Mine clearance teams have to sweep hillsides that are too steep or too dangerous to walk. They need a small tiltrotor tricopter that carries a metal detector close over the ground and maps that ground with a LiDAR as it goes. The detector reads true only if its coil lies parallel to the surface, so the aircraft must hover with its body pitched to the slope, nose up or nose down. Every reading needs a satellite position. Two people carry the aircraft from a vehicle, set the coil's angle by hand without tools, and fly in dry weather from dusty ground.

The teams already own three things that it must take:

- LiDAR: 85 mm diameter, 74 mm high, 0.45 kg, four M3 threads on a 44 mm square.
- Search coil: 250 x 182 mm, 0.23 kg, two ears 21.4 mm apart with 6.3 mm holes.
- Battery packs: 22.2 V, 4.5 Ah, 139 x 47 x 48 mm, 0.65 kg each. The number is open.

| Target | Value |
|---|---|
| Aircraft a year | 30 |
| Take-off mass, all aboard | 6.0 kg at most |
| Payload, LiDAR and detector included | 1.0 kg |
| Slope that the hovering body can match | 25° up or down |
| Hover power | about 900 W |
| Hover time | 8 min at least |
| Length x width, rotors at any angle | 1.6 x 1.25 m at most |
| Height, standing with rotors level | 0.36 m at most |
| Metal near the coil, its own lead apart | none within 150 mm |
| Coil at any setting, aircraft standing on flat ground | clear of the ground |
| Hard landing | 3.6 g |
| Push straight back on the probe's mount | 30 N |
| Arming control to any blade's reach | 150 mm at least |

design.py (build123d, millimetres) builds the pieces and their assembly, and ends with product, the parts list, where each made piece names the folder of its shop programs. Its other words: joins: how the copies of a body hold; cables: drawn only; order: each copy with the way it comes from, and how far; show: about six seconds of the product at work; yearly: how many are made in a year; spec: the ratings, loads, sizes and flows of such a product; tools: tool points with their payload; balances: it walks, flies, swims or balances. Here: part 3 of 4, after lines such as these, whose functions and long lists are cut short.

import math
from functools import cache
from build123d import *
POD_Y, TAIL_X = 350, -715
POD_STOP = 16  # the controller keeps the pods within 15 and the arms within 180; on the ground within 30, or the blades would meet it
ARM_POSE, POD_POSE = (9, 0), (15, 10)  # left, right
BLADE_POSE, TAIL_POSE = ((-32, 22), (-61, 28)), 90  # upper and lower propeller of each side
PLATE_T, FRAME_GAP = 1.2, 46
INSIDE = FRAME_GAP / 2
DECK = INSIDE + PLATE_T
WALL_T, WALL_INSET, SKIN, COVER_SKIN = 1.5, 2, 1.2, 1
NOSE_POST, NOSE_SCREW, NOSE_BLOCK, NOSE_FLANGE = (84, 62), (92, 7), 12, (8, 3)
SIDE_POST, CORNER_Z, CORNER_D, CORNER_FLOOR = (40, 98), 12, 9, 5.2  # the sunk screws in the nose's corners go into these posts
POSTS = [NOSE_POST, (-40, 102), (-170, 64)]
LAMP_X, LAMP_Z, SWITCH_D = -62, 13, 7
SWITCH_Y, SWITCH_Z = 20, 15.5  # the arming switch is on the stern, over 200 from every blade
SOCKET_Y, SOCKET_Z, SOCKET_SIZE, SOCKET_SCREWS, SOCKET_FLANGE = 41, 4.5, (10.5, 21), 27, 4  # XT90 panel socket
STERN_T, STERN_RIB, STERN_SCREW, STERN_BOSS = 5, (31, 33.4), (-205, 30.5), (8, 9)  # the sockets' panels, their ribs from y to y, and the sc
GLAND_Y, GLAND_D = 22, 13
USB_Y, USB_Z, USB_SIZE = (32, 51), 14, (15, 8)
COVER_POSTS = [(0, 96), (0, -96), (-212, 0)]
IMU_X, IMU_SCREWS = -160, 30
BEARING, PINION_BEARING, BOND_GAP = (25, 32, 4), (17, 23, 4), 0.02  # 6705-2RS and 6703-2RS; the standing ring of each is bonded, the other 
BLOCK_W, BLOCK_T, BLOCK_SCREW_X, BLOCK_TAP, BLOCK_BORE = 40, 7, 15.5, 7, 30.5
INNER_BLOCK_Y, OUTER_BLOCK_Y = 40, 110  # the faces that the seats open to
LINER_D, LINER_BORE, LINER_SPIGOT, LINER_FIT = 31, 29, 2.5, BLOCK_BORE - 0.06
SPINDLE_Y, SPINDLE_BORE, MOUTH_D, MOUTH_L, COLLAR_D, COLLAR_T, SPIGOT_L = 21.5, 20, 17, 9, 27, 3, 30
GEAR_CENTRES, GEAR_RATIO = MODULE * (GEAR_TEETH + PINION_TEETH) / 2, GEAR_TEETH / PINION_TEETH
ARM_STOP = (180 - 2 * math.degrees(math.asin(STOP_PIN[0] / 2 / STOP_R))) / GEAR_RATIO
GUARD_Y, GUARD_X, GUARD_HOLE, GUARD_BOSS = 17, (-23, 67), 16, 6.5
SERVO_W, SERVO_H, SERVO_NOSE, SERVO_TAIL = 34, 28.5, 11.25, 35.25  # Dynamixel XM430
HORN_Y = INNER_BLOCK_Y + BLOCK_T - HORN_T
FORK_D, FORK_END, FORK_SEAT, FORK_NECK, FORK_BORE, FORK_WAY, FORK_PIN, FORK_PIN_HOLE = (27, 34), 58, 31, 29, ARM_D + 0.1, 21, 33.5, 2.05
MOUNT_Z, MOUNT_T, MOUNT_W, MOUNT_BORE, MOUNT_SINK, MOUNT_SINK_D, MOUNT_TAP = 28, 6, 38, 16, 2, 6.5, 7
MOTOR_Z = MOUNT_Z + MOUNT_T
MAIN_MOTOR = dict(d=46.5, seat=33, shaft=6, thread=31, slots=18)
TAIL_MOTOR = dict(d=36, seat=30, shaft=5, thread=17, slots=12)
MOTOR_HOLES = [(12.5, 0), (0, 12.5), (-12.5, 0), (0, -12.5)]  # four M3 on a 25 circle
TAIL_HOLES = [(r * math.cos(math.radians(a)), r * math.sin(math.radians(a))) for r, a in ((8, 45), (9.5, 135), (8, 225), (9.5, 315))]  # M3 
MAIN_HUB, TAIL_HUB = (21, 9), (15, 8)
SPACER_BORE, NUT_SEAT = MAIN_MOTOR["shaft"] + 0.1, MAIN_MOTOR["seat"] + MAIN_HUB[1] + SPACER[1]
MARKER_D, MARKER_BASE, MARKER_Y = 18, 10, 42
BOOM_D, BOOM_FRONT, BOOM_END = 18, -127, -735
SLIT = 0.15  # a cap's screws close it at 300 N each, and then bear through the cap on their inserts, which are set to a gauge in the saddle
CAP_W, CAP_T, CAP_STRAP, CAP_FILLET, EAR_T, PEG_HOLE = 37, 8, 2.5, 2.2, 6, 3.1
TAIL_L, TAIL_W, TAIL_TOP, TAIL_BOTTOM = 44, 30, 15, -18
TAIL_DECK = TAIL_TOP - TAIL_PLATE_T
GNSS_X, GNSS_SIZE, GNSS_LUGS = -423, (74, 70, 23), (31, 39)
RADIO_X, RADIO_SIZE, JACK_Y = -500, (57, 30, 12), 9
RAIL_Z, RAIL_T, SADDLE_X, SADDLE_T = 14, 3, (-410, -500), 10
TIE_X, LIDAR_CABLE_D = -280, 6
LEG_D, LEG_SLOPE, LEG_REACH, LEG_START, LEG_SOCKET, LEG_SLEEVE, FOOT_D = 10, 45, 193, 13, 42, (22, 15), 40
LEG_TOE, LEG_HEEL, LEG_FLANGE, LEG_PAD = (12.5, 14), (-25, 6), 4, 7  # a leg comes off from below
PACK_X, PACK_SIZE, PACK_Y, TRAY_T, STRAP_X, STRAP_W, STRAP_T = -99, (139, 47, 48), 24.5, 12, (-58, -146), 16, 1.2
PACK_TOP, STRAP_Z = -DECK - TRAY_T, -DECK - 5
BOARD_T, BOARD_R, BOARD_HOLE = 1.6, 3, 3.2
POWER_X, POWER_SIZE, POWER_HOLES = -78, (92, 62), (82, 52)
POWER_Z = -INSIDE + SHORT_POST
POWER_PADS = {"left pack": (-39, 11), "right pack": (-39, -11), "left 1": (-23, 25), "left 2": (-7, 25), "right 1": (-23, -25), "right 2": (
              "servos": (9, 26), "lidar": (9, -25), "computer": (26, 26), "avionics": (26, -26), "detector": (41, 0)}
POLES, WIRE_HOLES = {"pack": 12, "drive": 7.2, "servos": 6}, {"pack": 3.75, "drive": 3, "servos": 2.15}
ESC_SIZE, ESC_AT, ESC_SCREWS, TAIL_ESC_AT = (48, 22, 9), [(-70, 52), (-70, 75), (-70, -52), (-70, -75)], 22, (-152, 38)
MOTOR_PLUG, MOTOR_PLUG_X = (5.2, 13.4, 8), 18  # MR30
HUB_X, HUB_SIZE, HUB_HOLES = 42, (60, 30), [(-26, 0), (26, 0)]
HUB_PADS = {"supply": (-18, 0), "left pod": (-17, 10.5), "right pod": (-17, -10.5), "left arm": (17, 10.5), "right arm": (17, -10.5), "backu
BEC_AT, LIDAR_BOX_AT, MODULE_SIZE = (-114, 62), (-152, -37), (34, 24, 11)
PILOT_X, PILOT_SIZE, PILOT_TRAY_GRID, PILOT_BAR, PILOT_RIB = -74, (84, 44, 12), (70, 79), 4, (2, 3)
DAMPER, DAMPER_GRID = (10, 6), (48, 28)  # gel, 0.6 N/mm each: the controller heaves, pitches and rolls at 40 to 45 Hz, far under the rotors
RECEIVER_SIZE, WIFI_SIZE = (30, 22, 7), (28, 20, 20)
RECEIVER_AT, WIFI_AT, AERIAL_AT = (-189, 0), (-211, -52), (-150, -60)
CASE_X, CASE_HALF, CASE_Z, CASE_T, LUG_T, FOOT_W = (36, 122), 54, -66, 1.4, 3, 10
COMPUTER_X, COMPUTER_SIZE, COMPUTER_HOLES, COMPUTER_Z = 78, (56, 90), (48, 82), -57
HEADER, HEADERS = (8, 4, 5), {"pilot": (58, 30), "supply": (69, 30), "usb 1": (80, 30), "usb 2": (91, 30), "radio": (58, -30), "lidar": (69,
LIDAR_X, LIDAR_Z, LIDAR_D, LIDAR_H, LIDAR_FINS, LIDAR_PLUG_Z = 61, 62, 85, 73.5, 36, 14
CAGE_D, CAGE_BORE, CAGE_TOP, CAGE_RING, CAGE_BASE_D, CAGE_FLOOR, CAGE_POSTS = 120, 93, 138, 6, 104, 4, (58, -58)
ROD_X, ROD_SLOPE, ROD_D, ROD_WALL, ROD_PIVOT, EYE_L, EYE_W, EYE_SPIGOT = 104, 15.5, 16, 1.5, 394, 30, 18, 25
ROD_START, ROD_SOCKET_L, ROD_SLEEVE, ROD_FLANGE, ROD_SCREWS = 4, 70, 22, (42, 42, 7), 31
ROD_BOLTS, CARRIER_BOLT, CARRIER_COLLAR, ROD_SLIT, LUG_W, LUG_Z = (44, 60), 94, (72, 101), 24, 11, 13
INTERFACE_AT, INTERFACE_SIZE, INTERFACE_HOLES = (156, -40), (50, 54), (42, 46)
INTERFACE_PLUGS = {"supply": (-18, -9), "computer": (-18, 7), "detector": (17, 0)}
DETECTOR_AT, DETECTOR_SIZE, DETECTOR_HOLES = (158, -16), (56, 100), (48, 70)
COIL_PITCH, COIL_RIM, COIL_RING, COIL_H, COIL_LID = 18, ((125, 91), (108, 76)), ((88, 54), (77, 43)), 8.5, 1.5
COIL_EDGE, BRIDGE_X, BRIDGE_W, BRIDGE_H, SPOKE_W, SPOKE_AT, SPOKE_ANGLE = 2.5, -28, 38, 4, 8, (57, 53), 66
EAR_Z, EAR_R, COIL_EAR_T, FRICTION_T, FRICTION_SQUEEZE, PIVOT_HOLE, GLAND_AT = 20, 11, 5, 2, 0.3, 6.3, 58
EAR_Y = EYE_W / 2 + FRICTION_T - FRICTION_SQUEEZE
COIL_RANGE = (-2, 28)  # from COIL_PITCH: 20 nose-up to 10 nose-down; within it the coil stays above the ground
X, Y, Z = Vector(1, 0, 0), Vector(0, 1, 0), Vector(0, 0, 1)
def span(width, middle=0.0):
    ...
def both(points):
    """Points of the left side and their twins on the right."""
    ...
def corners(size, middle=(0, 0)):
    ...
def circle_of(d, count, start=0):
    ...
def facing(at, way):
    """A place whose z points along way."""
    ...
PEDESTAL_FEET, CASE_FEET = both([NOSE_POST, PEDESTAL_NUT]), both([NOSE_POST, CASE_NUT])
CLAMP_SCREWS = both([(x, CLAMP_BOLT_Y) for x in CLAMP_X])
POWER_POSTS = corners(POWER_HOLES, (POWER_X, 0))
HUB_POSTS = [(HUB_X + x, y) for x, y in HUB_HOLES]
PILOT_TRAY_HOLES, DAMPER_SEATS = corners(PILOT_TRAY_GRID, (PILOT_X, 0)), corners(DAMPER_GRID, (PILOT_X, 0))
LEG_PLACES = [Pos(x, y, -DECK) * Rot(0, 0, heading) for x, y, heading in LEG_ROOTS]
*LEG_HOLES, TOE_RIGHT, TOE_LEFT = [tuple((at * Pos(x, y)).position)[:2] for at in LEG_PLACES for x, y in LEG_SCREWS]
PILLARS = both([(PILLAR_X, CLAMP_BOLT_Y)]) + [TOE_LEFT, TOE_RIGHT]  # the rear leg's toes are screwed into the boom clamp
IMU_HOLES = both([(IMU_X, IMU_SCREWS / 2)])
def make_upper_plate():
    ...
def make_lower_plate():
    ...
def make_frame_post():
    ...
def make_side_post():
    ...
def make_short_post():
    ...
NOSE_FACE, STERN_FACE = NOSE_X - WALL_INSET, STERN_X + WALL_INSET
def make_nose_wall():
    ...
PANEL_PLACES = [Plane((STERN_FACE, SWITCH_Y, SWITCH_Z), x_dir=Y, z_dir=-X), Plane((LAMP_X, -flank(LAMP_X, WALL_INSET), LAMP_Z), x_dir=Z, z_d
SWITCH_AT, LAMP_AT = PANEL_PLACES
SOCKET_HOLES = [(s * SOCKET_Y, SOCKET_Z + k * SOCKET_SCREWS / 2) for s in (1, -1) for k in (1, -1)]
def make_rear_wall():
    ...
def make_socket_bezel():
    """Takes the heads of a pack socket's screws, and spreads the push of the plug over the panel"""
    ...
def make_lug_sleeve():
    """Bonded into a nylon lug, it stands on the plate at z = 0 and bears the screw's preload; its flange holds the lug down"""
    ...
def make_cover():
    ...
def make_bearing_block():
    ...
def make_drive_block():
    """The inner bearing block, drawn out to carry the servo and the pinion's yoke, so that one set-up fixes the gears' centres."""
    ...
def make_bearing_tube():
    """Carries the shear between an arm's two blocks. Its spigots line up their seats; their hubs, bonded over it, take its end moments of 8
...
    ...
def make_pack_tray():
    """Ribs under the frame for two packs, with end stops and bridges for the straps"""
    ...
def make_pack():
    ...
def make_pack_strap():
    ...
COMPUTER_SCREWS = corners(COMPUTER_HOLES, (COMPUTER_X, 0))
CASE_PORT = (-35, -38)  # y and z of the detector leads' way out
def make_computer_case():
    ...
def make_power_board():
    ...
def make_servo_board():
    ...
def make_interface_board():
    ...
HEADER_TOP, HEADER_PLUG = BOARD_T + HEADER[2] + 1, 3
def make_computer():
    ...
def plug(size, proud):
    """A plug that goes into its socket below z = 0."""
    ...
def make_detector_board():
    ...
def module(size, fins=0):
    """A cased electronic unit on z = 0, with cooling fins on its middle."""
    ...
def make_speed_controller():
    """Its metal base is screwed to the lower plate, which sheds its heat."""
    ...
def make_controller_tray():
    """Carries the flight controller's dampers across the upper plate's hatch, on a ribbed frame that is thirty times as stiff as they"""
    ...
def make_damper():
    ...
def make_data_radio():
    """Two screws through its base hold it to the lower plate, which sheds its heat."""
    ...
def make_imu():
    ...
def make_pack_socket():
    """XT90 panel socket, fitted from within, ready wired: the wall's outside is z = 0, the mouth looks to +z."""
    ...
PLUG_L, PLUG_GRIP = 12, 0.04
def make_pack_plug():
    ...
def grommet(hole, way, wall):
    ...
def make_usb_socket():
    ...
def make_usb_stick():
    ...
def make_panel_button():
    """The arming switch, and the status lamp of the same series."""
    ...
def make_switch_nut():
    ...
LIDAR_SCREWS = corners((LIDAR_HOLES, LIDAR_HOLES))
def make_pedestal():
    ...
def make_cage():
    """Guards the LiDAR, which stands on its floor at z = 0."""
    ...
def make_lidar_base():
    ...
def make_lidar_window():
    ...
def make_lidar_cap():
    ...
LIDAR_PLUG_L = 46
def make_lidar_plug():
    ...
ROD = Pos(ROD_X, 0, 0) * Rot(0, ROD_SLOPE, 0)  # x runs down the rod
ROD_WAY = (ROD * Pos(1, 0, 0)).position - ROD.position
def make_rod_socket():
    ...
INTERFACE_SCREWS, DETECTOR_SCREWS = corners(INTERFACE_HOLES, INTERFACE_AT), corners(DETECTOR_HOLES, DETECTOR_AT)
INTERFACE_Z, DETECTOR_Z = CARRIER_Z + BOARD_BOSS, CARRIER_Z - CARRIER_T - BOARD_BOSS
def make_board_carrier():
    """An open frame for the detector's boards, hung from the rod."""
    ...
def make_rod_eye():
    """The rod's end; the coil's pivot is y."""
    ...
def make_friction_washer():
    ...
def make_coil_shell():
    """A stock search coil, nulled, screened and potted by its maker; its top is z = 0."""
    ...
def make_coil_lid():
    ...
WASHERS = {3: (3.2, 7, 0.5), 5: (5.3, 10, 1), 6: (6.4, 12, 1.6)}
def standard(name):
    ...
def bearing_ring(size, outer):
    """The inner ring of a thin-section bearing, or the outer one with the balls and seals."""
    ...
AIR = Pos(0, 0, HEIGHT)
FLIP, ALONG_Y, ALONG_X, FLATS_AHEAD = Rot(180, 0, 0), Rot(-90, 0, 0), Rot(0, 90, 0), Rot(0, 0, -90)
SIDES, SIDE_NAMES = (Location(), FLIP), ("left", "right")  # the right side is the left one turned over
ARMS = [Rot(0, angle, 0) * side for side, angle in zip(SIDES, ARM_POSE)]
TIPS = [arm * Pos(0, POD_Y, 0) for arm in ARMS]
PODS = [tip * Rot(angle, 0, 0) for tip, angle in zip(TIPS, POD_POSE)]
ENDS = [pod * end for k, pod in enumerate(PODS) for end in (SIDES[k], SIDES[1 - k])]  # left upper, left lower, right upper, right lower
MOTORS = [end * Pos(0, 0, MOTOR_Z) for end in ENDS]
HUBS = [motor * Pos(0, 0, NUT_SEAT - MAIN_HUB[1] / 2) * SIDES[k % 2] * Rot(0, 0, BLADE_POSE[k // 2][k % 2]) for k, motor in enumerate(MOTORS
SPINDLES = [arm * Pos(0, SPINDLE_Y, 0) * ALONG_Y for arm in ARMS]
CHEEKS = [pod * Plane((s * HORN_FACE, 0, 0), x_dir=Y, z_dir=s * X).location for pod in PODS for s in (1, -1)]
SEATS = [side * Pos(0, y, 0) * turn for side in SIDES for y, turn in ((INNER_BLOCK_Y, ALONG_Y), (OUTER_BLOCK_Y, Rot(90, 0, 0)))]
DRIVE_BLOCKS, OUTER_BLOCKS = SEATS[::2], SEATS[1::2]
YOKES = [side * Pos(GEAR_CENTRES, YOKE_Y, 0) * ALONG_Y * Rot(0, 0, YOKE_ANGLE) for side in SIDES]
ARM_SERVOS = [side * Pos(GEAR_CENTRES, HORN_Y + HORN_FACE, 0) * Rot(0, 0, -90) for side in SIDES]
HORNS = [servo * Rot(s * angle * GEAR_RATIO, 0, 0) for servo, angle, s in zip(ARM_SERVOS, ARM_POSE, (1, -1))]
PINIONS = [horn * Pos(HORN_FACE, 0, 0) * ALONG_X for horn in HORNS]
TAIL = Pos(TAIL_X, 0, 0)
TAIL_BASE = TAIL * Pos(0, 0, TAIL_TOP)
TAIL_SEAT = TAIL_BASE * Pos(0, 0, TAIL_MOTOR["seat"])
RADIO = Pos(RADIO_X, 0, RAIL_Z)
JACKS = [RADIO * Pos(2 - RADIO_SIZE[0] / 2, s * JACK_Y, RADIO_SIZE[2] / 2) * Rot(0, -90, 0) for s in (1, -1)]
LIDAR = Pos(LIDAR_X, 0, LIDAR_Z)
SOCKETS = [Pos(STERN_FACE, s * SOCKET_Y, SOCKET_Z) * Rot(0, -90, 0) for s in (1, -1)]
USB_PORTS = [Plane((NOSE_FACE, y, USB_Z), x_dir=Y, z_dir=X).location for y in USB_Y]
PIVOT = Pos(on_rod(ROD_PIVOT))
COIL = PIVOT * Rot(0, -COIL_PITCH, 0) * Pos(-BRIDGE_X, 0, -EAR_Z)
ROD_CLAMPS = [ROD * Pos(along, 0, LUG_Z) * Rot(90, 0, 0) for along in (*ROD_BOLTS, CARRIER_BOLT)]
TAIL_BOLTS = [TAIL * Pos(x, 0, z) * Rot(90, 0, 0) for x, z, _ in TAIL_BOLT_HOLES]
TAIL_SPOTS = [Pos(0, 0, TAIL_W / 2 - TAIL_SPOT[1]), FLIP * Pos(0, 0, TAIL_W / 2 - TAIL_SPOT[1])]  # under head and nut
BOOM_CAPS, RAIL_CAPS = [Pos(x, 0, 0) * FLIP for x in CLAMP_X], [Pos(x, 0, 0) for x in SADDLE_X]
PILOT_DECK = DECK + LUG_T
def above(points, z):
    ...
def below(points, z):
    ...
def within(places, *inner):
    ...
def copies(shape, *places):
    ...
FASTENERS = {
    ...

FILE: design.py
    "Propeller nut": ("ISO10511 M6", within(MOTORS, Pos(0, 0, NUT_SEAT + WASHERS[6][2]))),
    "Clamp insert": ("INSERT M3x6", above(CLAMP_SCREWS, -SLIT / 2) + above(PILLARS, INSIDE) + below(PILLARS, -INSIDE)),
    "Clamp screw": ("ISO4762 M3x12", above(CLAMP_SCREWS, SLIT / 2 + EAR_T)),
    "Cap peg": ("ISO2338 3x5", within(BOOM_CAPS + RAIL_CAPS, Pos(0, 0, -BOOM_D / 2 - CAP_STRAP))),
    "Tail motor screw": ("ISO7380 M3x6", within([TAIL], *below(TAIL_HOLES, TAIL_DECK))),
    "Tail insert": ("INSERT M3x6", within([TAIL], *above(TAIL_PLATE_SCREWS, TAIL_DECK))),
    "Tail plate screw": ("ISO7380 M3x6", within([TAIL], *above(TAIL_PLATE_SCREWS, TAIL_TOP))),
    "Tail bolt washer": ("ISO7089 M3", within(TAIL_BOLTS, *TAIL_SPOTS)),
    "Tail bolt": ("ISO4762 M3x35", within(TAIL_BOLTS, TAIL_SPOTS[0] * Pos(0, 0, WASHERS[3][2]))),
    "Tail nut": ("ISO10511 M3", within(TAIL_BOLTS, TAIL_SPOTS[1] * Pos(0, 0, WASHERS[3][2]))),
    "Tail washer": ("ISO7089 M5", [TAIL_SEAT * Pos(0, 0, TAIL_HUB[1])]),
    "Tail propeller nut": ("ISO10511 M5", [TAIL_SEAT * Pos(0, 0, TAIL_HUB[1] + WASHERS[5][2])]),
    "Rail insert": ("INSERT M3x6", below(CAP_SCREWS, SLIT / 2)),
    "Cap screw": ("ISO4762 M3x12", below(CAP_SCREWS, -SLIT / 2 - EAR_T)),
    "Receiver screw": ("TAPPING 2.9x9.5", above([(GNSS_X + x, y) for x, y in GNSS_HOLES], RAIL_Z + LUG_T)),
    "Leg nut": ("CLINCH M3", above(LEG_HOLES, -INSIDE)),
    "Leg screw": ("ISO7380 M3x10", below(LEG_HOLES, -DECK - LEG_PAD)),
    "Toe screw": ("ISO7380 M3x14", below([TOE_LEFT, TOE_RIGHT], -DECK - LEG_PAD)),
    "Stern insert": ("INSERT M3x6", within(SIDES, *above(both([STERN_SCREW]), INSIDE))),
    "Socket screw": ("ISO7380 M2.5x10", [facing((STERN_FACE - PLATE_T, y, z), -X) for y, z in SOCKET_HOLES]),
    "Computer screw": ("TAPPING 2.9x9.5", above(COMPUTER_SCREWS, COMPUTER_Z + BOARD_T)),
    "IMU screw": ("ISO7380 M2.5x5", below(IMU_HOLES, INSIDE)),
    "Aerial nut": ("ISO10511 M6", above([AERIAL_AT], -INSIDE)),
    "LiDAR screw": ("ISO7380 M3x12", within([LIDAR], *below(LIDAR_SCREWS, -CAGE_FLOOR - 3))),
    "Nose insert": ("INSERT M3x6", [facing((NOSE_FACE, y, z), X) for y, z in corners((ROD_SCREWS, ROD_SCREWS))] + within(SIDES, *above(both([NOSE_SCREW]), INSIDE))),
    "Rod screw": ("ISO4762 M3x12", [facing((NOSE_FACE + ROD_FLANGE[2], y, z), X) for y, z in corners((ROD_SCREWS, ROD_SCREWS))]),
    "Rod bolt": ("ISO4762 M3x16", within(ROD_CLAMPS, Pos(0, 0, LUG_W / 2))),
    "Rod nut": ("ISO10511 M3", within(ROD_CLAMPS, FLIP * Pos(0, 0, LUG_W / 2))),
    "Interface screw": ("TAPPING 2.9x9.5", above(INTERFACE_SCREWS, INTERFACE_Z + BOARD_T)),
    "Detector screw": ("TAPPING 2.9x9.5", below(DETECTOR_SCREWS, DETECTOR_Z - BOARD_T)),
    "Coil bolt": ("ISO4017 M6x40", [PIVOT * facing((0, -EAR_Y - COIL_EAR_T, 0), -Y)]),  # nylon: no metal near the coil
    "Coil nut": ("DIN315 M6", [PIVOT * facing((0, EAR_Y + COIL_EAR_T, 0), Y)]),
}


def fasteners(name):
    return copies(standard(FASTENERS[name][0]), *FASTENERS[name][1])


if __name__ == "__main__":
    assembly = Compound(children=[
        AIR * Pos(0, 0, -DECK) * make_lower_plate(),  # Lower plate-1
        AIR * Pos(0, 0, INSIDE) * make_upper_plate(),  # Upper plate-1
        *copies(make_frame_post(), *within(above(both(POSTS), -INSIDE), FLATS_AHEAD)),  # Frame post
        *copies(make_side_post(), *within(above(both([SIDE_POST]), -INSIDE), FLATS_AHEAD)),  # Side post
        *copies(make_short_post(), *above(POWER_POSTS + HUB_POSTS, -INSIDE), *above(COVER_POSTS, DECK)),  # Short post
        AIR * make_nose_wall(),  # Nose wall-1
        AIR * make_rear_wall(),  # Rear wall-1
        AIR * make_cover(),  # Cover-1
        *copies(make_drive_block(), *DRIVE_BLOCKS),  # Drive block
        *copies(make_bearing_block(), *OUTER_BLOCKS),  # Bearing block
        *copies(make_bearing_tube(), *within(SIDES, Pos(0, INNER_BLOCK_Y + BLOCK_T - LINER_SPIGOT, 0) * ALONG_Y)),  # Bearing tube
        *copies(bearing_ring(BEARING, True), *SEATS),  # Bearing outer ring
        *copies(bearing_ring(BEARING, False), *SEATS),  # Bearing inner ring
        *copies(make_arm_spindle(), *SPINDLES),  # Arm spindle
        *copies(make_arm_key(), *within(SPINDLES, KEY_AT.location)),  # Arm key
        *copies(make_arm_gear(), *SPINDLES),  # Arm gear
        *copies(make_servo_pinion(), *PINIONS),  # Servo pinion
        *copies(make_pinion_yoke(), *YOKES),  # Pinion yoke
        *copies(bearing_ring(PINION_BEARING, True), *within(YOKES, Pos(0, 0, STUB_Z))),  # Pinion bearing outer ring

        *copies(bearing_ring(PINION_BEARING, False), *within(YOKES, Pos(0, 0, STUB_Z))),  # Pinion bearing inner ring
        *copies(make_gear_guard(), *SIDES),  # Gear guard
        *copies(grommet(GUARD_HOLE, 10, SKIN), *within(SIDES, facing((0, GUARD_Y, 0), -Y))),  # Arm grommet
        *copies(make_servo_case(), *ARM_SERVOS),  # Arm servo
        *copies(make_servo_output(), *HORNS),  # Arm servo horn
        *copies(make_arm_tube(), *within(ARMS, Pos(0, OUTER_BLOCK_Y + COLLAR_T, 0) * ALONG_Y)),  # Arm tube
        *copies(make_pod_fork(), *TIPS),  # Pod fork
        *copies(make_servo_case(), *TIPS),  # Pod servo
        *copies(make_servo_output(), *PODS),  # Pod servo horn
        *copies(make_marker_bracket(), *TIPS),  # Marker bracket
        *copies(make_pod_cheek(), *CHEEKS),  # Pod cheek
        *copies(make_motor_mount(), *within(ENDS, Pos(0, 0, MOUNT_Z))),  # Motor mount
        *copies(motor_base(MOTOR_HOLES, **MAIN_MOTOR), *MOTORS),  # Motor base
        *copies(motor_winding(**MAIN_MOTOR), *MOTORS),  # Motor stator
        *copies(motor_bell(**MAIN_MOTOR), *MOTORS),  # Motor bell
        *copies(make_propeller_cw(), HUBS[0], HUBS[3]),  # Propeller CW
        *copies(make_propeller_ccw(), HUBS[1], HUBS[2]),  # Propeller CCW
        *copies(make_propeller_spacer(), *within(MOTORS, Pos(0, 0, MAIN_MOTOR["seat"]))),  # Propeller spacer
        AIR * Pos(BOOM_END, 0, 0) * ALONG_X * make_boom(),  # Boom-1
        AIR * make_boom_clamp(),  # Boom clamp-1
        *copies(make_rail_cap(), *BOOM_CAPS),  # Boom cap
        AIR * TAIL * make_tail_block(),  # Tail block-1
        AIR * TAIL * Pos(0, 0, TAIL_DECK) * make_tail_plate(),  # Tail plate-1
        AIR * TAIL_BASE * motor_base(TAIL_HOLES, **TAIL_MOTOR),  # Tail motor base-1
        AIR * TAIL_BASE * motor_winding(**TAIL_MOTOR),  # Tail motor stator-1
        AIR * TAIL_BASE * motor_bell(**TAIL_MOTOR),  # Tail motor bell-1
        AIR * TAIL_SEAT * Pos(0, 0, TAIL_HUB[1] / 2) * Rot(0, 0, TAIL_POSE) * make_tail_propeller(),  # Tail propeller-1
        AIR * make_sensor_rail(),  # Sensor rail-1
        *copies(make_rail_cap(), *RAIL_CAPS),  # Rail cap
        AIR * Pos(GNSS_X, 0, RAIL_Z) * make_satellite_receiver(),  # Satellite receiver-1
        AIR * RADIO * make_radio(),  # Radio-1
        *copies(make_radio_jack(), *JACKS),  # Radio jack
        AIR * JACKS[0] * Pos(0, 0, JACK_L - JACK_GRIP) * aerial(Z, 32),  # Straight aerial-1
        AIR * JACKS[1] * Pos(0, 0, JACK_L - JACK_GRIP) * Rot(0, 0, 205) * aerial(X, 38),  # Angled aerial-1
        AIR * Pos(*AERIAL_AT, -DECK) * FLIP * Rot(0, 0, 147) * aerial(X, 56, panel=True),  # Panel aerial-1
        *copies(make_marker_ball(), *within(TIPS, Pos(0, MARKER_Y, 0) * ALONG_Y), RADIO * Pos(-14, 0, RADIO_SIZE[2])),  # Marker ball
        AIR * Pos(TIE_X, 0, 0) * make_cable_tie(),  # Cable tie-1
        *copies(make_leg_socket(), *LEG_PLACES),  # Leg socket
        *copies(make_leg(), *within(LEG_PLACES, facing(LEG_WAY * LEG_START, LEG_WAY))),  # Leg
        *copies(make_foot(), *within(LEG_PLACES, facing(LEG_WAY * LEG_REACH, -LEG_WAY))),  # Foot
        AIR * make_pack_tray(),  # Pack tray-1
        *copies(make_pack(), *above(both([(PACK_X, PACK_Y)]), PACK_TOP - PACK_SIZE[2] / 2)),  # Pack
        *copies(make_pack_strap(), *[Pos(x, 0, 0) for x in STRAP_X]),  # Pack strap
        *copies(make_pack_socket(), *SOCKETS),  # Pack socket
        *copies(make_socket_bezel(), *SOCKETS),  # Socket bezel
        *copies(grommet(GLAND_D, GLAND_D - 2, WALL_T), *[facing((STERN_FACE, s * GLAND_Y, 0), -X) for s in (1, -1)]),  # Grommet
        *copies(make_pack_plug(), *SOCKETS),  # Pack plug
        AIR * Pos(POWER_X, 0, POWER_Z) * make_power_board(),  # Power board-1
        AIR * Pos(HUB_X, 0, POWER_Z) * make_servo_board(),  # Servo board-1
        *copies(make_speed_controller(), *above(ESC_AT, -INSIDE)),  # Speed controller
        *copies(plug(MOTOR_PLUG, MOTOR_PLUG[2]), *within(above(ESC_AT, ESC_SIZE[2] - INSIDE), Pos(MOTOR_PLUG_X, 0, 0))),  # Motor plug
        AIR * Pos(*TAIL_ESC_AT, -INSIDE) * module(MODULE_SIZE, 4),  # Tail speed controller-1
        AIR * Pos(*BEC_AT, -INSIDE) * module(MODULE_SIZE, 4),  # Servo regulator-1
        AIR * Pos(*LIDAR_BOX_AT, -INSIDE) * module(MODULE_SIZE),  # LiDAR interface-1
        AIR * Pos(0, 0, DECK) * make_controller_tray(),  # Controller tray-1
        *copies(make_damper(), *above(DAMPER_SEATS, PILOT_DECK)),  # Damper
        AIR * Pos(PILOT_X, 0, PILOT_DECK + DAMPER[1]) * module(PILOT_SIZE),  # Flight controller-1
        AIR * Pos(*RECEIVER_AT, DECK) * module(RECEIVER_SIZE),  # Control receiver-1
        AIR * Pos(*WIFI_AT, -DECK) * FLIP * make_data_radio(),  # Data radio-1
        AIR * Pos(IMU_X, 0, DECK) * make_imu(),  # IMU-1
        AIR * SWITCH_AT.location * make_panel_button(),  # Arming switch-1
        AIR * LAMP_AT.location * make_panel_button(),  # Status lamp-1
        *copies(make_switch_nut(), *[at.location * Pos(0, 0, -WALL_T - 2) for at in PANEL_PLACES]),  # Switch nut
        *copies(make_usb_socket(), *USB_PORTS),  # USB socket
        *copies(make_usb_stick(), *USB_PORTS),  # USB stick
        AIR * make_computer_case(),  # Computer case-1
        AIR * Pos(COMPUTER_X, 0, COMPUTER_Z) * make_computer(),  # Computer-1
        *copies(plug(HEADER, HEADER_PLUG), *above(HEADERS.values(), COMPUTER_Z + HEADER_TOP)),  # Computer plug
        AIR * make_pedestal(),  # Pedestal-1
        *copies(make_lug_sleeve(), *above(PEDESTAL_FEET, DECK), *below(CASE_FEET, -DECK), *above(PILOT_TRAY_HOLES, DECK)),  # Lug sleeve
        AIR * LIDAR * make_cage(),  # Cage-1
        AIR * LIDAR * make_lidar_base(),  # LiDAR base-1
        AIR * LIDAR * make_lidar_window(),  # LiDAR window-1
        AIR * LIDAR * make_lidar_cap(),  # LiDAR cap-1
        AIR * LIDAR * facing((-LIDAR_D / 2, 0, LIDAR_PLUG_Z), -X) * make_lidar_plug(),  # LiDAR plug-1
        AIR * make_rod_socket(),  # Rod socket-1
        AIR * ROD * Pos(ROD_START, 0, 0) * ALONG_X * make_rod(),  # Rod-1
        AIR * make_board_carrier(),  # Board carrier-1
        AIR * Pos(*INTERFACE_AT, INTERFACE_Z) * make_interface_board(),  # Interface board-1
        AIR * Pos(*DETECTOR_AT, DETECTOR_Z) * FLIP * make_detector_board(),  # Detector board-1
        AIR * ROD * Pos(ROD_PIVOT, 0, 0) * make_rod_eye(),  # Rod eye-1
        *copies(make_friction_washer(), *[PIVOT * facing((0, s * EYE_W / 2, 0), s * Y) for s in (1, -1)]),  # Friction washer
        AIR * COIL * make_coil_shell(),  # Coil shell-1
        AIR * COIL * Pos(0, 0, -COIL_H - COIL_LID) * make_coil_lid(),  # Coil lid-1
        *fasteners("Upper screw"),  # Upper screw
        *fasteners("Lower screw"),  # Lower screw
        *fasteners("Corner screw"),  # Corner screw
        *fasteners("Pedestal nut"),  # Pedestal nut
        *fasteners("Pedestal screw"),  # Pedestal screw
        *fasteners("Case nut"),  # Case nut
        *fasteners("Case screw"),  # Case screw
        *fasteners("Radio nut"),  # Radio nut
        *fasteners("Radio screw"),  # Radio screw
        *fasteners("Post screw"),  # Post screw
        *fasteners("Cover screw"),  # Cover screw
        *fasteners("Board screw"),  # Board screw
        *fasteners("Tray screw"),  # Tray screw
        *fasteners("Hatch nut"),  # Hatch nut
        *fasteners("Hatch screw"),  # Hatch screw
        *fasteners("Controller screw"),  # Controller screw
        *fasteners("Servo screw"),  # Servo screw
        *fasteners("Stop pin"),  # Stop pin
        *fasteners("Pinion pin"),  # Pinion pin
        *fasteners("Pinion screw"),  # Pinion screw
        *fasteners("Yoke screw"),  # Yoke screw
        *fasteners("Gear screw"),  # Gear screw
        *fasteners("Guard screw"),  # Guard screw
        *fasteners("Fork pin"),  # Fork pin
        *fasteners("Fork screw"),  # Fork screw
        *fasteners("Marker screw"),  # Marker screw
        *fasteners("Horn screw"),  # Horn screw
        *fasteners("Cheek screw"),  # Cheek screw
        *fasteners("Motor screw"),  # Motor screw
        *fasteners("Propeller washer"),  # Propeller washer
        *fasteners("Propeller nut"),  # Propeller nut
        *fasteners("Clamp insert"),  # Clamp insert
        *fasteners("Clamp screw"),  # Clamp screw
        *fasteners("Cap peg"),  # Cap peg
        *fasteners("Tail motor screw"),  # Tail motor screw
        *fasteners("Tail insert"),  # Tail insert
        *fasteners("Tail plate screw"),  # Tail plate screw
        *fasteners("Tail bolt washer"),  # Tail bolt washer
        *fasteners("Tail bolt"),  # Tail bolt
        *fasteners("Tail nut"),  # Tail nut
        *fasteners("Tail washer"),  # Tail washer
        *fasteners("Tail propeller nut"),  # Tail propeller nut
        *fasteners("Rail insert"),  # Rail insert
        *fasteners("Cap screw"),  # Cap screw
        *fasteners("Receiver screw"),  # Receiver screw
        *fasteners("Leg nut"),  # Leg nut
        *fasteners("Leg screw"),  # Leg screw
        *fasteners("Toe screw"),  # Toe screw
        *fasteners("Stern insert"),  # Stern insert
        *fasteners("Socket screw"),  # Socket screw
        *fasteners("Computer screw"),  # Computer screw
        *fasteners("IMU screw"),  # IMU screw
        *fasteners("Aerial nut"),  # Aerial nut
        *fasteners("LiDAR screw"),  # LiDAR screw
        *fasteners("Nose insert"),  # Nose insert
        *fasteners("Rod screw"),  # Rod screw
        *fasteners("Rod bolt"),  # Rod bolt
        *fasteners("Rod nut"),  # Rod nut
        *fasteners("Interface screw"),  # Interface screw
        *fasteners("Detector screw"),  # Detector screw
        *fasteners("Coil bolt"),  # Coil bolt
        *fasteners("Coil nut"),  # Coil nut
    ])

# ---------------------------------------------------------------- Wiring
SLEEVES = {"black": "black rubber", "red": "#d02818 plastic", "white": "#e0e0e0 plastic"}


def xyz(vector):
    return [round(v, 3) for v in vector]


def spot(place, *point):
    """A point of a place, in the product's frame."""
    return (AIR * place * Pos(*point)).position


def axis(place, way=Z):
    return spot(place, *way) - spot(place, 0, 0, 0)


def on(body, place, *points):
    return [(body, spot(place, *point)) for point in points]


def frame(*points):
    return on("frame", Location(), *points)


def lead(d, colour, way, bend=3.1):
    """A cable along corner points, each corner rounded by bend diameters."""
    runs = [b[1] - a[1] for a, b in zip(way, way[1:])]
    through = [(*way[0], runs[0])]
    for (body, corner), before, after in zip(way[1:], runs, runs[1:]):
        reach = bend * d * math.tan(math.radians(before.get_angle(after)) / 2)
        through += [(body, corner - before.normalized() * max(reach, 1), before), (body, corner + after.normalized() * max(reach, 1), after)]
    through.append((*way[-1], runs[-1]))
    return {"d": d, "finish": SLEEVES[colour], "through": [[body, xyz(point), xyz(run.normalized())] for body, point, run in through]}


def hop(start, end, z, *via):
    """Up from a pad, across at height z, and down to another."""
    return frame(start, *[(*p[:2], z) for p in (start, *via, end)], end)


PAD_Z, ESC_TOP, MODULE_TOP = POWER_Z + BOARD_T, ESC_SIZE[2] - INSIDE, MODULE_SIZE[2] - INSIDE
PILOT_Z, PILOT_HALF, PILOT_BACK = PILOT_DECK + DAMPER[1] + 6, PILOT_SIZE[1] / 2, PILOT_X - PILOT_SIZE[0] / 2
PORT_Z, PLUG_Z, LANE_Z, LOOP_Z = COMPUTER_Z + HEADER_TOP + HEADER_PLUG, INTERFACE_Z + BOARD_T, 19, -31


def terminal(name, dx=0.0, dy=0.0):
    return POWER_X + POWER_PADS[name][0] + dx, POWER_PADS[name][1] + dy, PAD_Z


def hub(name, z=PAD_Z):
    return HUB_X + HUB_PADS[name][0], HUB_PADS[name][1], z


def from_pilot(x, s, z, *points):
    """Out of the flight controller's side and down through the hatch."""
    return frame((x, s * PILOT_HALF, PILOT_Z), (x, s * 30, PILOT_Z), (x, s * 30, z), *points)


def to_computer(name, lane, x):
    """Forward between the gear guards, down, and across to a header. The case is plugged in before it is screwed on, by 60 of spare length"""
    return frame((-24, lane, LANE_Z), (x, lane, LANE_Z), (x, lane, LOOP_Z), (*HEADERS[name], LOOP_Z), (*HEADERS[name], PORT_Z))


def interface_plug(name, z=PLUG_Z):
    return INTERFACE_AT[0] + INTERFACE_PLUGS[name][0], INTERFACE_AT[1] + INTERFACE_PLUGS[name][1], z


def wiring():
    cables = []
    for k, (side, s) in enumerate(zip(SIDE_NAMES, (1, -1))):
        for pole, colour in ((1, "red"), (-1, "black")):
            z, y, turn = SOCKET_Z + 5.5 * pole, s * (PACK_Y + 10 + 5 * pole), STERN_FACE - PLUG_L - 21
            pad_at = terminal(side + " pack", 0, s * pole * POLES["pack"] / 2)
            cables += [lead(4.5, colour, frame((PACK_X - PACK_SIZE[0] / 2, y, -60), (-205, y, -60), (-240, s * (52 + 3 * pole), -46), (turn + 17 - 3 * pole, s * 74, -20), (turn + 9 - 3 * pole, s * 74, z), (turn, s * SOCKET_Y, z), (STERN_FACE - PLUG_L, s * SOCKET_Y, z))),
                       lead(4.5, colour, frame((STERN_FACE + 12, s * SOCKET_Y, z), (-128 - 5 * pole, s * SOCKET_Y, 8 + 3 * pole), (*pad_at[:2], 8 + 3 * pole), pad_at))]
            for n in (1, 2):
                x, y = ESC_AT[2 * k + n - 1]
                cables.append(lead(3.5, colour, hop(terminal(f"{side} {n}", -pole * POLES["drive"] / 2), (x - 18 - 3.6 * pole, y, ESC_TOP), 4 * n - 4)))
        for n, (x0, z0) in enumerate(circle_of(6.4, 6, 30)):  # three phases to each motor, through the arm
            up, (x, y), phase = 1 if z0 > 0 else -1, ESC_AT[2 * k + n // 3], n % 3 - 1
            start = (x + MOTOR_PLUG_X, y + 4 * phase * s, ESC_TOP + MOTOR_PLUG[2])
            way = frame(start, (*start[:2], 4 + 3 * n)) + on("frame", SIDES[k], (-36 + 3.2 * phase, 6 - x0, z0), (x0, 6 - x0, z0), (x0, SPINDLE_Y, z0))
            way += on(side + " arm", TIPS[k], (x0, -FORK_END, z0), (x0, WINDOW_Y + x0, z0), (-46, WINDOW_Y + x0, z0))
            cables.append(lead(2.8, "black", way + on(side + " pod", PODS[k], (-42, 1.2 * x0, up * (MOTOR_Z + 4)), (-MAIN_MOTOR["d"] / 2, 1.2 * x0, up * (MOTOR_Z + 4)))))
        tail, bus = GEAR_CENTRES + SERVO_TAIL, s * (HORN_Y + 7)  # each servo has a lead of its own
        cables += [lead(3, "black", frame(hub(side + " arm"), hub(side + " arm", 0), (tail + 10, s * 14, 0), (tail + 10, bus, 0), (tail, bus, 0))),
                   lead(3, "black", frame(hub(side + " pod"), hub(side + " pod", 0), (0, s * 4, 0), (0, s * SPINDLE_Y, 0)) + on(side + " arm", TIPS[k], (0, -FORK_END, 0), (0, -SERVO_NOSE, 0)))]
        for n, x in enumerate((-56, -62)):  # throttle signals
            y = ESC_AT[2 * k + n][1] + 8 * s
            cables.append(lead(1.6, "white", from_pilot(x, s, 13, (x - 24, y, 13), (x - 24, y, ESC_TOP))))
    x, y = TAIL_ESC_AT
    tail_signal = x, y - 8
    for pole, colour in ((1, "red"), (-1, "black")):
        cables.append(lead(2.8, colour, hop(terminal("tail", 0, pole * POLES["drive"] / 2), (x + 13, y + 4 * pole - 2, MODULE_TOP), -1)))
    for n, (y0, z0) in enumerate(circle_of(5, 3, 90)):  # tail phases, through the boom and under the cross bolt
        start, out, low, top = (x - 13, y + 4 + 2.5 * n, MODULE_TOP), BOOM_END - 10, -3.8, TAIL_TOP + 4
        cables.append(lead(2.2, "black", frame(start, (*start[:2], 15), (-108 + 3 * n, start[1], 15), (-108 + 3 * n, y0, 3 + z0), (BOOM_FRONT - 5, y0, z0), (TAIL_X + 60, 1.1 * y0, low), (out, 1.1 * y0, low), (out, 1.1 * y0, top),
                                               (TAIL_X - TAIL_MOTOR["d"] / 2, 1.1 * y0, top))))
    box_x, box_y = LIDAR_BOX_AT
    plug_end, plug_z = LIDAR_X - LIDAR_D / 2 - LIDAR_PLUG_L, LIDAR_Z + LIDAR_PLUG_Z
    pitch, phase, r = 78, 55, ROD_D / 2 + 2.8  # the coil's lead winds round the rod
    turns = [(s, math.radians(phase + 360 * (s - 153) / pitch)) for s in range(315, 113, -10)]
    spiral = [["frame", xyz(spot(ROD, s, r * math.sin(a), r * math.cos(a))), xyz(axis(ROD, Vector(-pitch / (2 * math.pi), -r * math.cos(a), r * math.sin(a)).normalized()))] for s, a in turns]
    coil_lead = lead(5, "black", on("coil", COIL, (BRIDGE_X, GLAND_AT, BRIDGE_H + 12), (BRIDGE_X, GLAND_AT, 32), (BRIDGE_X - 24, GLAND_AT - 22, 34)))
    coil_lead["through"] += spiral + lead(5, "black", frame((205, -18, -54), (205, -18, DETECTOR_Z - 5), (DETECTOR_AT[0] + DETECTOR_SIZE[0] / 2, -18, DETECTOR_Z - 5)))["through"]
    return cables + [
        coil_lead,
        lead(LIDAR_CABLE_D, "black", frame((plug_end, 0, plug_z), (-50, 0, plug_z + 3), (-120, 0, 85), (-188, 0, 84), (-236, 0, 52), (TIE_X + 18, 0, 13), (TIE_X - 22, 0, 13), (-350, -14, 8), (-348, -32, -26),
                                           (-266, -30, -20), (-244, -GLAND_Y, -2), (-216, -GLAND_Y, -2), (-194, -26, -16), (box_x - MODULE_SIZE[0] / 2, -30, -17))),
        lead(2.5, "black", frame((GNSS_X + 6, GNSS_SIZE[1] / 2, 24), (GNSS_X + 20, 52, 24), (-355, 32, 18), (-305, 14, 6), (-245, GLAND_Y, 0), (-205, GLAND_Y, 0), (-165, 33, 5), (-165, 33, 38), (-130, 12, 38), (PILOT_BACK, 12, 38))),
        lead(2, "red", frame((RADIO_X + RADIO_SIZE[0] / 2 - 5, 4, RAIL_Z + 11), (-476, 4, 33), (GNSS_X - GNSS_SIZE[0] / 2, 4, 33))),
        lead(2.5, "black", frame((RADIO_X + RADIO_SIZE[0] / 2 - 5, -8, RAIL_Z + 11), (-476, -8, 34), (-476, -24, 34), (-472, -24, 2), (-340, -24, -2), (-250, -GLAND_Y, 3.5), (-205, -GLAND_Y, 3.5), (-165, -33, 8), (-165, -33, 38), (-130, -12, 38), (PILOT_BACK, -12, 38))),
        lead(3.4, "black", hop(terminal("servos"), (BEC_AT[0] - 12, BEC_AT[1], MODULE_TOP), 8, (-70, BEC_AT[1]))),
        lead(3, "black", hop(terminal("lidar"), (box_x + 10, box_y + 6, MODULE_TOP), 15)),
        lead(3.4, "black", frame((BEC_AT[0] + 12, BEC_AT[1], MODULE_TOP), (BEC_AT[0] + 12, BEC_AT[1], 14), (-80, 6, 11), (-10, 6, 11), hub("supply", 11), hub("supply"))),
        lead(2.4, "black", from_pilot(-68, -1, 18, (*terminal("avionics")[:2], 0), terminal("avionics"))),
        lead(2, "red", from_pilot(-50, -1, 15, (-30, -6, 11), (30, -6, 11), hub("backup", 11), hub("backup"))),
        lead(1.6, "white", from_pilot(-74, 1, 12, (-40, 11, 11), (40, 11, 11), hub("bus", 11), hub("bus"))),
        lead(3, "black", frame(terminal("computer"), (*terminal("computer")[:2], LANE_Z)) + to_computer("supply", 4, 80)),
        lead(2.4, "black", frame(terminal("detector"), (*terminal("detector")[:2], 15), (83.5, 0, 15), (83.5, 0, LOOP_Z), (112, CASE_PORT[0] + 2, CASE_PORT[1]), (126, CASE_PORT[0] + 2, CASE_PORT[1]),
                                 interface_plug("supply", CASE_PORT[1]), interface_plug("supply"))),
        lead(2.4, "black", frame((*HEADERS["detector"], PORT_Z), (*HEADERS["detector"], CASE_PORT[1]), (113, CASE_PORT[0] - 1, CASE_PORT[1]), interface_plug("computer", CASE_PORT[1]), interface_plug("computer"))),
        lead(2, "red", frame(interface_plug("detector"), interface_plug("detector", -43), (176, -18, -43), (166, -10.5, -50), (166, -10.5, DETECTOR_Z))),
        lead(3, "black", frame((box_x, box_y + 6, MODULE_TOP), (box_x, box_y + 6, LANE_Z), (-115, -22, LANE_Z)) + to_computer("lidar", -4, 80)),
        lead(2.4, "black", frame((WIFI_AT[0] + WIFI_SIZE[0] / 2, WIFI_AT[1] + 7, -33), (-185, -38, -33), (-185, -38, LANE_Z), (-120, -27, LANE_Z)) + to_computer("radio", -9.5, 76)),
        lead(1.8, "black", frame((WIFI_AT[0] + WIFI_SIZE[0] / 2, WIFI_AT[1], -33), (-180, -47, -33), (-180, -47, -6), (*AERIAL_AT, -6), (*AERIAL_AT, JACK_L - DECK))),
        lead(2, "black", from_pilot(-68, 1, LANE_Z) + to_computer("pilot", 9.5, 76)),
        lead(1.6, "red", from_pilot(-100, 1, SWITCH_Z) + on("frame", SWITCH_AT.location, (0, 0, -36), (0, 0, -14))),
        lead(1.6, "white", from_pilot(-96, 1, 19, (*tail_signal, 19), (*tail_signal, MODULE_TOP))),
        *[lead(1.2, colour, from_pilot(-74 + s, -1, LAMP_Z + s) + on("frame", LAMP_AT.location, (s, 0, -26), (s, 0, -14))) for s, colour in ((1, "red"), (-1, "black"))],
        lead(2, "black", frame((IMU_X + 12, 0, DECK + 6), (-140, 0, DECK + 6), (-124, 0, PILOT_Z), (PILOT_BACK, 0, PILOT_Z))),
        lead(1.6, "white", hop((RECEIVER_AT[0] + 10, 0, DECK + RECEIVER_SIZE[2]), (PILOT_BACK + 8, -6, PILOT_DECK + DAMPER[1] + PILOT_SIZE[2]), 51)),
        lead(1.8, "black", frame((NOSE_FACE - 10, USB_Y[0], USB_Z), (80, USB_Y[0], USB_Z), (*HEADERS["usb 1"], 0), (*HEADERS["usb 1"], PORT_Z))),
        lead(1.8, "black", frame((NOSE_FACE - 10, USB_Y[1], USB_Z), (80, USB_Y[1], USB_Z), (80, 44, 4), (84, 32, -10), (84, 32, LOOP_Z + 2), (*HEADERS["usb 2"], LOOP_Z - 5), (*HEADERS["usb 2"], PORT_Z))),
    ]


# ---------------------------------------------------------------- The product
def named(name, *numbers):
    return [f"{name}-{n}" for n in numbers or [1]]


def share(name, part, of):
    """The copies of a fastener that belong to one of several like assemblies."""
    count = len(FASTENERS[name][1]) // of
    return list(range(part * count + 1, (part + 1) * count + 1))


def put(names, way=Z, travel=60):
    return [{"put": [names] if isinstance(names, str) else names, "from": xyz(way), "travel": travel}]


def drive(name, numbers=None):
    """Steps that bring fasteners in along their own axes."""
    ways = {}
    for n in numbers or share(name, 0, 1):
        ways.setdefault(tuple(xyz(axis(FASTENERS[name][1][n - 1]))), []).append(f"{name}-{n}")
    travel = max(standard(FASTENERS[name][0]).bounding_box().size.Z + 2, 12 * ("nut" in name or "washer" in name))
    return [step for way, names in ways.items() for step in put(names, way, round(travel))]


def group(name, steps):
    return [{"group": name, "steps": steps}]


def arm_steps(k):
    """One arm with its drive, built on the bench."""
    n, out, own = k + 1, axis(ARMS[k], Y), lambda name: drive(name, share(name, k, 2))
    steps = group(f"spindle {n}", put(f"Arm spindle-{n}") + put(f"Arm key-{n}", axis(ARMS[k], -X), 10)) + group(f"fork {n}", put(f"Pod fork-{n}") + own("Fork pin"))
    arm = put(f"Arm tube-{n}") + put(f"@spindle {n}", -out, 40) + put(f"@fork {n}", out, 35) + put([f"Pod servo-{n}", f"Pod servo horn-{n}"], out)
    arm += own("Fork screw") + put(f"Marker bracket-{n}", out, 20) + own("Marker screw") + put(f"Marker ball-{n}", out, 20)
    for m in (2 * k, 2 * k + 1):
        arm += put(f"Pod cheek-{m + 1}", axis(CHEEKS[m]), 20)
    arm += own("Horn screw")
    for m in (2 * k, 2 * k + 1):
        motor = [f"Motor {part}-{m + 1}" for part in ("base", "stator", "bell")]
        steps += group(f"motor {m + 1}", put(f"Motor mount-{m + 1}") + put(motor, axis(ENDS[m]), 20) + drive("Motor screw", share("Motor screw", m, 4)) + put(f"Propeller spacer-{m + 1}", axis(ENDS[m]), 35))
        arm += put(f"@motor {m + 1}", axis(ENDS[m]), 20)
    steps += group(f"arm {n}", arm + own("Cheek screw")) + group(f"pinion {n}", put(f"Servo pinion-{n}") + own("Pinion pin"))
    steps += group(f"yoke {n}", put(f"Pinion yoke-{n}") + put([f"Pinion bearing outer ring-{n}", f"Pinion bearing inner ring-{n}"], out, 16))
    housing = put(f"Drive block-{n}") + own("Stop pin") + put(f"Bearing tube-{n}", out, 15) + put(f"Bearing block-{n}", out, 15)
    for m in (2 * k, 2 * k + 1):
        housing += put([f"Bearing outer ring-{m + 1}", f"Bearing inner ring-{m + 1}"], -axis(SEATS[m]), 12)
    housing += put([f"Arm servo-{n}", f"Arm servo horn-{n}"], out, 15) + own("Servo screw") + put(f"@pinion {n}", -out, 15) + own("Pinion screw") + put(f"@yoke {n}", -out, 15) + own("Yoke screw")
    steps += group(f"arm drive {n}", housing + put(f"@arm {n}", out, 100) + put(f"Arm gear-{n}", -out, 25) + own("Gear screw"))
    steps += group(f"guard {n}", put(f"Gear guard-{n}") + put(f"Arm grommet-{n}", -out, 10))
    return steps + put(f"@arm drive {n}") + [{"put": [f"@guard {n}"], "path": [xyz(-out * 4), [0, 0, 60]]}]

def order():
    steps, down_rod = put("Lower plate-1") + drive("Leg nut") + drive("Case nut") + drive("Radio nut") + put("Panel aerial-1", -Z, 15) + drive("Aerial nut"), ROD_WAY
    steps += group("nose wall", put("Nose wall-1") + drive("Nose insert") + put(named("USB socket", 1, 2), X, 20) + put(named("Side post", 1, 2)) + drive("Corner screw")) + put("@nose wall")
    steps += group("rear wall", put("Rear wall-1") + drive("Stern insert") + put(named("Grommet", 1, 2), -X, 10)
                   + [step for n, (name, at) in enumerate(zip(("Arming switch-1", "Status lamp-1"), PANEL_PLACES), 1) for step in put(name, at.z_dir, 20) + put(f"Switch nut-{n}", -at.z_dir, 16)]) + put("@rear wall")
    steps += put(named("Frame post", *range(1, 7))) + arm_steps(0) + arm_steps(1) + group("boom clamp", put("Boom clamp-1") + drive("Clamp insert")) + put("@boom clamp") + drive("Lower screw") + drive("Guard screw")
    steps += put(named("Short post", *range(1, 7))) + drive("Post screw", (4, 5)) + put("Pack tray-1", -Z, 20) + drive("Tray screw")
    # The power board comes as a loom, with the pack sockets and the controllers' leads soldered on, and leaves through the hatch in the same way.
    steps += put(["Power board-1", "Servo board-1"]) + drive("Board screw") + put(named("Pack socket", 1, 2), X, 16) + put(named("Socket bezel", 1, 2), -X, 10) + drive("Socket screw")
    steps += put(named("Speed controller", 1, 2, 3, 4) + ["Tail speed controller-1", "Servo regulator-1", "LiDAR interface-1"]) + drive("Controller screw") + put(named("Motor plug", 1, 2, 3, 4), Z, 15)
    for n, (cap, place) in enumerate(zip(CAPS, BOOM_CAPS + RAIL_CAPS), 1):
        steps += group(f"cap {n}", put(cap) + put(f"Cap peg-{n}", -axis(place), 8))
    steps += put("Boom-1", -X, 110) + put("@cap 1") + put("@cap 2") + drive("Clamp screw")
    steps += group("upper deck", put("Upper plate-1") + drive("Hatch nut") + drive("Pedestal nut") + put(named("Short post", 7, 8, 9) + ["IMU-1", "Control receiver-1"]) + drive("Post screw", (1, 2, 3)) + drive("IMU screw"))
    steps += put("@upper deck") + drive("Upper screw") + group("pilot", put("Controller tray-1") + put(SLEEVED["Controller tray-1"], Z, 6) + put(named("Damper", 1, 2, 3, 4), Z, 8) + put("Flight controller-1")) + put("@pilot") + drive("Hatch screw")
    steps += group("computer", put("Computer case-1") + put(SLEEVED["Computer case-1"], -Z, 6) + [{"put": ["Computer-1"], "path": [[0, 0, 4], [-10, 0, 0], [0, 0, 50]]}] + drive("Computer screw") + put(named("Computer plug", *range(1, len(HEADERS) + 1))))
    steps += put("@computer", -Z, 20) + drive("Case screw")
    steps += group("pedestal", put("Pedestal-1") + put(SLEEVED["Pedestal-1"], Z, 6))
    steps += group("lidar", put("Cage-1") + put(["LiDAR base-1", "LiDAR window-1", "LiDAR cap-1"], Z, 85) + put("@pedestal", -Z, 20) + drive("LiDAR screw")) + put("@lidar") + drive("Pedestal screw")
    steps += [{"put": ["Cover-1"], "path": [[0, 0, 12], [-120, 0, 0], [0, 0, 40]]}] + drive("Cover screw") + [{"put": ["LiDAR plug-1"], "path": [[-19, 0, 0], [-60, 0, 40]]}]
    steps += group("rail", put("Sensor rail-1") + drive("Rail insert") + put("Satellite receiver-1") + drive("Receiver screw") + put(["Radio-1", "Radio jack-1", "Radio jack-2"]) + put("Marker ball-3"))
    steps += put("@rail") + put("@cap 3", -Z, 20) + put("@cap 4", -Z, 20) + drive("Cap screw") + put(["Straight aerial-1", "Angled aerial-1"], -X, 10) + put("Data radio-1", -Z, 15) + drive("Radio screw")
    steps += [{"put": ["Cable tie-1"], "in_place": "tied"}]
    steps += group("tail block", put("Tail block-1") + drive("Tail insert")) + put("@tail block", -X, 50) + drive("Tail bolt washer") + drive("Tail bolt") + drive("Tail nut")
    steps += group("tail motor", put("Tail plate-1") + put([f"Tail motor {part}-1" for part in ("base", "stator", "bell")]) + drive("Tail motor screw")) + put("@tail motor", Z, 20) + drive("Tail plate screw")
    steps += put("Rod socket-1", X, 20) + drive("Rod screw")
    steps += group("probe", put("Rod-1") + put("Rod eye-1", down_rod, 30) + put("Board carrier-1", -down_rod, 110) + put("Detector board-1", -Z, 20) + drive("Detector screw")
                   + [{"put": ["Interface board-1"], "path": [[0, 0, 4], [0, -70, 0]]}] + drive("Interface screw"))
    steps += put("@probe", down_rod, 75) + drive("Rod bolt") + drive("Rod nut")
    steps += put("Friction washer-1", Y, 10) + put("Friction washer-2", -Y, 10) + put(["Coil shell-1", "Coil lid-1"], -axis(COIL), 40) + drive("Coil bolt") + drive("Coil nut") + put(named("USB stick", 1, 2), X, 15)
    for k, place in enumerate(LEG_PLACES):
        way = axis(place, LEG_WAY)
        steps += group(f"leg {k + 1}", put(f"Leg socket-{k + 1}") + put(f"Leg-{k + 1}", way, 35) + put(f"Foot-{k + 1}", way, 30)) + put(f"@leg {k + 1}", -Z, 20)
    steps += drive("Leg screw") + drive("Toe screw") + put(named("Pack", 1, 2), -Z, 20) + [{"put": named("Pack strap", 1, 2), "in_place": "tied"}] + put(named("Pack plug", 1, 2), -X, 15)
    for name, motor in zip(PROPELLERS, MOTORS):
        steps += put(name, axis(motor), 30)
    return steps + drive("Propeller washer") + drive("Propeller nut") + put("Tail propeller-1", Z, 25) + drive("Tail washer") + drive("Tail propeller nut")


PROPELLERS = ["Propeller CW-1", "Propeller CCW-1", "Propeller CCW-2", "Propeller CW-2"]
CAPS = named("Boom cap", 1, 2) + named("Rail cap", 1, 2)
SLEEVED = {piece: named("Lug sleeve", *range(4 * k + 1, 4 * k + 5)) for k, piece in enumerate(("Pedestal-1", "Computer case-1", "Controller tray-1"))}
ROTORS = ["left upper rotor", "left lower rotor", "right upper rotor", "right lower rotor"]


def mechanism():
    bodies, joints, stops, couples, drives = {"frame": []}, [], [], [], []

    def hinge(name, parent, place, way, **more):
        joints.append({"name": name, "type": "hinge", "on": parent, "moves": name, "at": xyz(spot(place, 0, 0, 0)), "axis": [round(v, 6) for v in way], **more})

    for k, side in enumerate(SIDE_NAMES):
        n, pair, arm, pod, pinion = k + 1, (2 * k + 1, 2 * k + 2), side + " arm", side + " pod", side + " pinion"
        fixings = lambda *names: [copy for name in names for copy in named(name, *share(name, k, 2))]
        bodies[arm] = [f"{name}-{n}" for name in ("Arm tube", "Arm spindle", "Arm key", "Arm gear", "Pod fork", "Pod servo", "Marker bracket", "Marker ball")] + named("Bearing inner ring", *pair)
        bodies[arm] += fixings("Gear screw", "Fork pin", "Fork screw", "Marker screw")
        bodies[pinion] = [f"Servo pinion-{n}", f"Arm servo horn-{n}", f"Pinion bearing outer ring-{n}"] + fixings("Pinion screw", "Pinion pin")
        bodies[pod] = [f"Pod servo horn-{n}"] + [copy for name in ("Pod cheek", "Motor mount", "Motor base", "Motor stator") for copy in named(name, *pair)] + fixings("Horn screw", "Cheek screw", "Motor screw")
        turn, tilt = ([round(end - pose[k], 1) for end in span(2 * stop)] for stop, pose in ((ARM_STOP, ARM_POSE), (POD_STOP, POD_POSE)))
        hinge(arm, "frame", OUTER_BLOCKS[k], Y, range=turn)
        hinge(pinion, "frame", PINIONS[k], Y)
        hinge(pod, arm, TIPS[k], axis(TIPS[k], X), range=tilt)
        stops += [{"joint": arm, "at": end, "between": [f"Pinion pin-{n}", f"Stop pin-{n}"]} for end in turn]
        stops += [{"joint": pod, "at": end, "between": [f"Motor mount-{m}", f"Pod fork-{n}"]} for end, m in zip(tilt, pair if k else pair[::-1])]
        couples.append({"follows": pinion, "drive": arm, "ratio": -GEAR_RATIO, "between": [f"Servo pinion-{n}", f"Arm gear-{n}"]})
        drives += [{"joint": arm, "by": [f"Arm servo-{n}", f"Arm servo horn-{n}"], "rated": 0.7, "peak": 3.6, "speed": 300, "brake": False},
                   {"joint": pod, "by": [f"Pod servo-{n}", f"Pod servo horn-{n}"], "rated": 0.6, "peak": 3.0, "speed": 462, "brake": False}]
        for m in pair:
            rotor = ROTORS[m - 1]
            bodies[rotor] = [f"Motor bell-{m}", PROPELLERS[m - 1], f"Propeller spacer-{m}", f"Propeller washer-{m}", f"Propeller nut-{m}"]
            hinge(rotor, pod, MOTORS[m - 1], axis(HUBS[m - 1]))
            drives.append({"joint": rotor, "by": [f"Motor base-{m}", f"Motor bell-{m}"], "rated": 0.5, "peak": 0.7, "speed": 42000, "brake": False})
    bodies["tail rotor"] = ["Tail motor bell-1", "Tail propeller-1", "Tail washer-1", "Tail propeller nut-1"]
    hinge("tail rotor", "frame", TAIL_BASE, Z)
    drives.append({"joint": "tail rotor", "by": ["Tail motor base-1", "Tail motor bell-1"], "rated": 0.15, "peak": 0.25, "speed": 90000, "brake": False})
    bodies["coil"] = ["Coil shell-1", "Coil lid-1", "Coil bolt-1", "Coil nut-1"]
    # The coil is set by hand before a flight, and its wing nut clamps it.
    hinge("coil", "frame", PIVOT, Y, range=list(COIL_RANGE), holds_by=["Friction washer-1", "Coil shell-1"])
    stops += [{"joint": "coil", "at": end, "between": ["Coil shell-1", "Rod eye-1"]} for end in COIL_RANGE]
    return {"bodies": bodies, "joints": joints, "stops": stops, "couples": couples, "drives": drives}


def joins():
    pairs = lambda a, b, how, count=1: [[f"{a}-{n}", f"{b}-{n}", how] for n in range(1, count + 1)]
    to_one = lambda names, other, how: [[name, other, how] for name in names]
    every = lambda name: named(name, *share(name, 0, 1))
    return [
        *[[f"Bearing outer ring-{2 * n - inner}", f"{name}-{n}", "glue"] for name, inner in (("Drive block", 1), ("Bearing block", 0)) for n in (1, 2)], *pairs("Pinion bearing inner ring", "Pinion yoke", "glue", 2),
        *pairs("Drive block", "Bearing tube", "glue", 2), *pairs("Bearing block", "Bearing tube", "glue", 2),
        *pairs("Stop pin", "Drive block", "press", 2), *pairs("Pinion pin", "Servo pinion", "press", 2), *pairs("Fork pin", "Pod fork", "glue", 2), *pairs("Arm key", "Arm spindle", "glue", 2),
        *pairs("Arm spindle", "Arm tube", "glue", 2), *pairs("Pod fork", "Arm tube", "glue", 2), *pairs("Propeller spacer", "Motor bell", "glue", 4), *pairs("Leg", "Leg socket", "glue", 3), *pairs("Foot", "Leg", "glue", 3),
        *to_one(every("Leg nut") + every("Case nut") + every("Radio nut"), "Lower plate-1", "press"), *to_one(every("Hatch nut") + every("Pedestal nut"), "Upper plate-1", "press"),
        *[[peg, cap, "press"] for peg, cap in zip(every("Cap peg"), CAPS)], *[join for piece, sleeves in SLEEVED.items() for join in to_one(sleeves, piece, "glue")],
        # The knurled inserts are melted in
        *to_one(every("Rail insert"), "Sensor rail-1", "press"), *to_one(every("Nose insert"), "Nose wall-1", "press"), *to_one(every("Clamp insert"), "Boom clamp-1", "press"),
        *to_one(every("Stern insert"), "Rear wall-1", "press"), *to_one(every("Tail insert"), "Tail block-1", "press"),
        *to_one(CAPS + ["Boom clamp-1", "Tail block-1", "Sensor rail-1"], "Boom-1", "clamp"), ["Cable tie-1", "Boom-1", "tie"],
        *to_one(["Rod socket-1", "Board carrier-1"], "Rod-1", "clamp"), ["Rod eye-1", "Rod-1", "glue"], *to_one(named("Friction washer", 1, 2), "Rod eye-1", "glue"),
        # Small units, dampers and marker balls sit on adhesive tape
        *to_one(["Tail speed controller-1", "Servo regulator-1", "LiDAR interface-1"], "Lower plate-1", "glue"), ["Control receiver-1", "Upper plate-1", "glue"],
        *[[damper, other, "glue"] for damper in named("Damper", 1, 2, 3, 4) for other in ("Controller tray-1", "Flight controller-1")],
        ["Radio-1", "Sensor rail-1", "glue"], ["Marker ball-3", "Radio-1", "glue"], *pairs("Marker ball", "Marker bracket", "glue", 2), *to_one(named("USB socket", 1, 2), "Nose wall-1", "glue"),
        # Plugs hold by their sprung contacts, the LiDAR's by a bayonet
        *pairs("USB stick", "USB socket", "press", 2), *pairs("Pack plug", "Pack socket", "press", 2), ["LiDAR plug-1", "LiDAR base-1", "press"],
        *pairs("Motor plug", "Speed controller", "press", 4), *to_one(named("Computer plug", *range(1, len(HEADERS) + 1)), "Computer-1", "press"),
        # The straps close by hook and loop
        *[[strap, other, "tie"] for strap in named("Pack strap", 1, 2) for other in ("Pack tray-1", "Pack-1", "Pack-2")],
    ]


def thread(d, pitch, start, way, length, male=False):
    return {"male": male, "d": d, "pitch": pitch, "from": xyz(Vector(start)), "to": xyz(Vector(start) + Vector(way) * length)}


def made(name, material, finish):
    return {name: {"folder": name.lower().replace(" ", "_"), "material": material, "finish": finish}}


def unit(name, bought, finish, grams, **more):
    return {name: {"bought": bought, "finish": finish, "grams": grams, **more}}
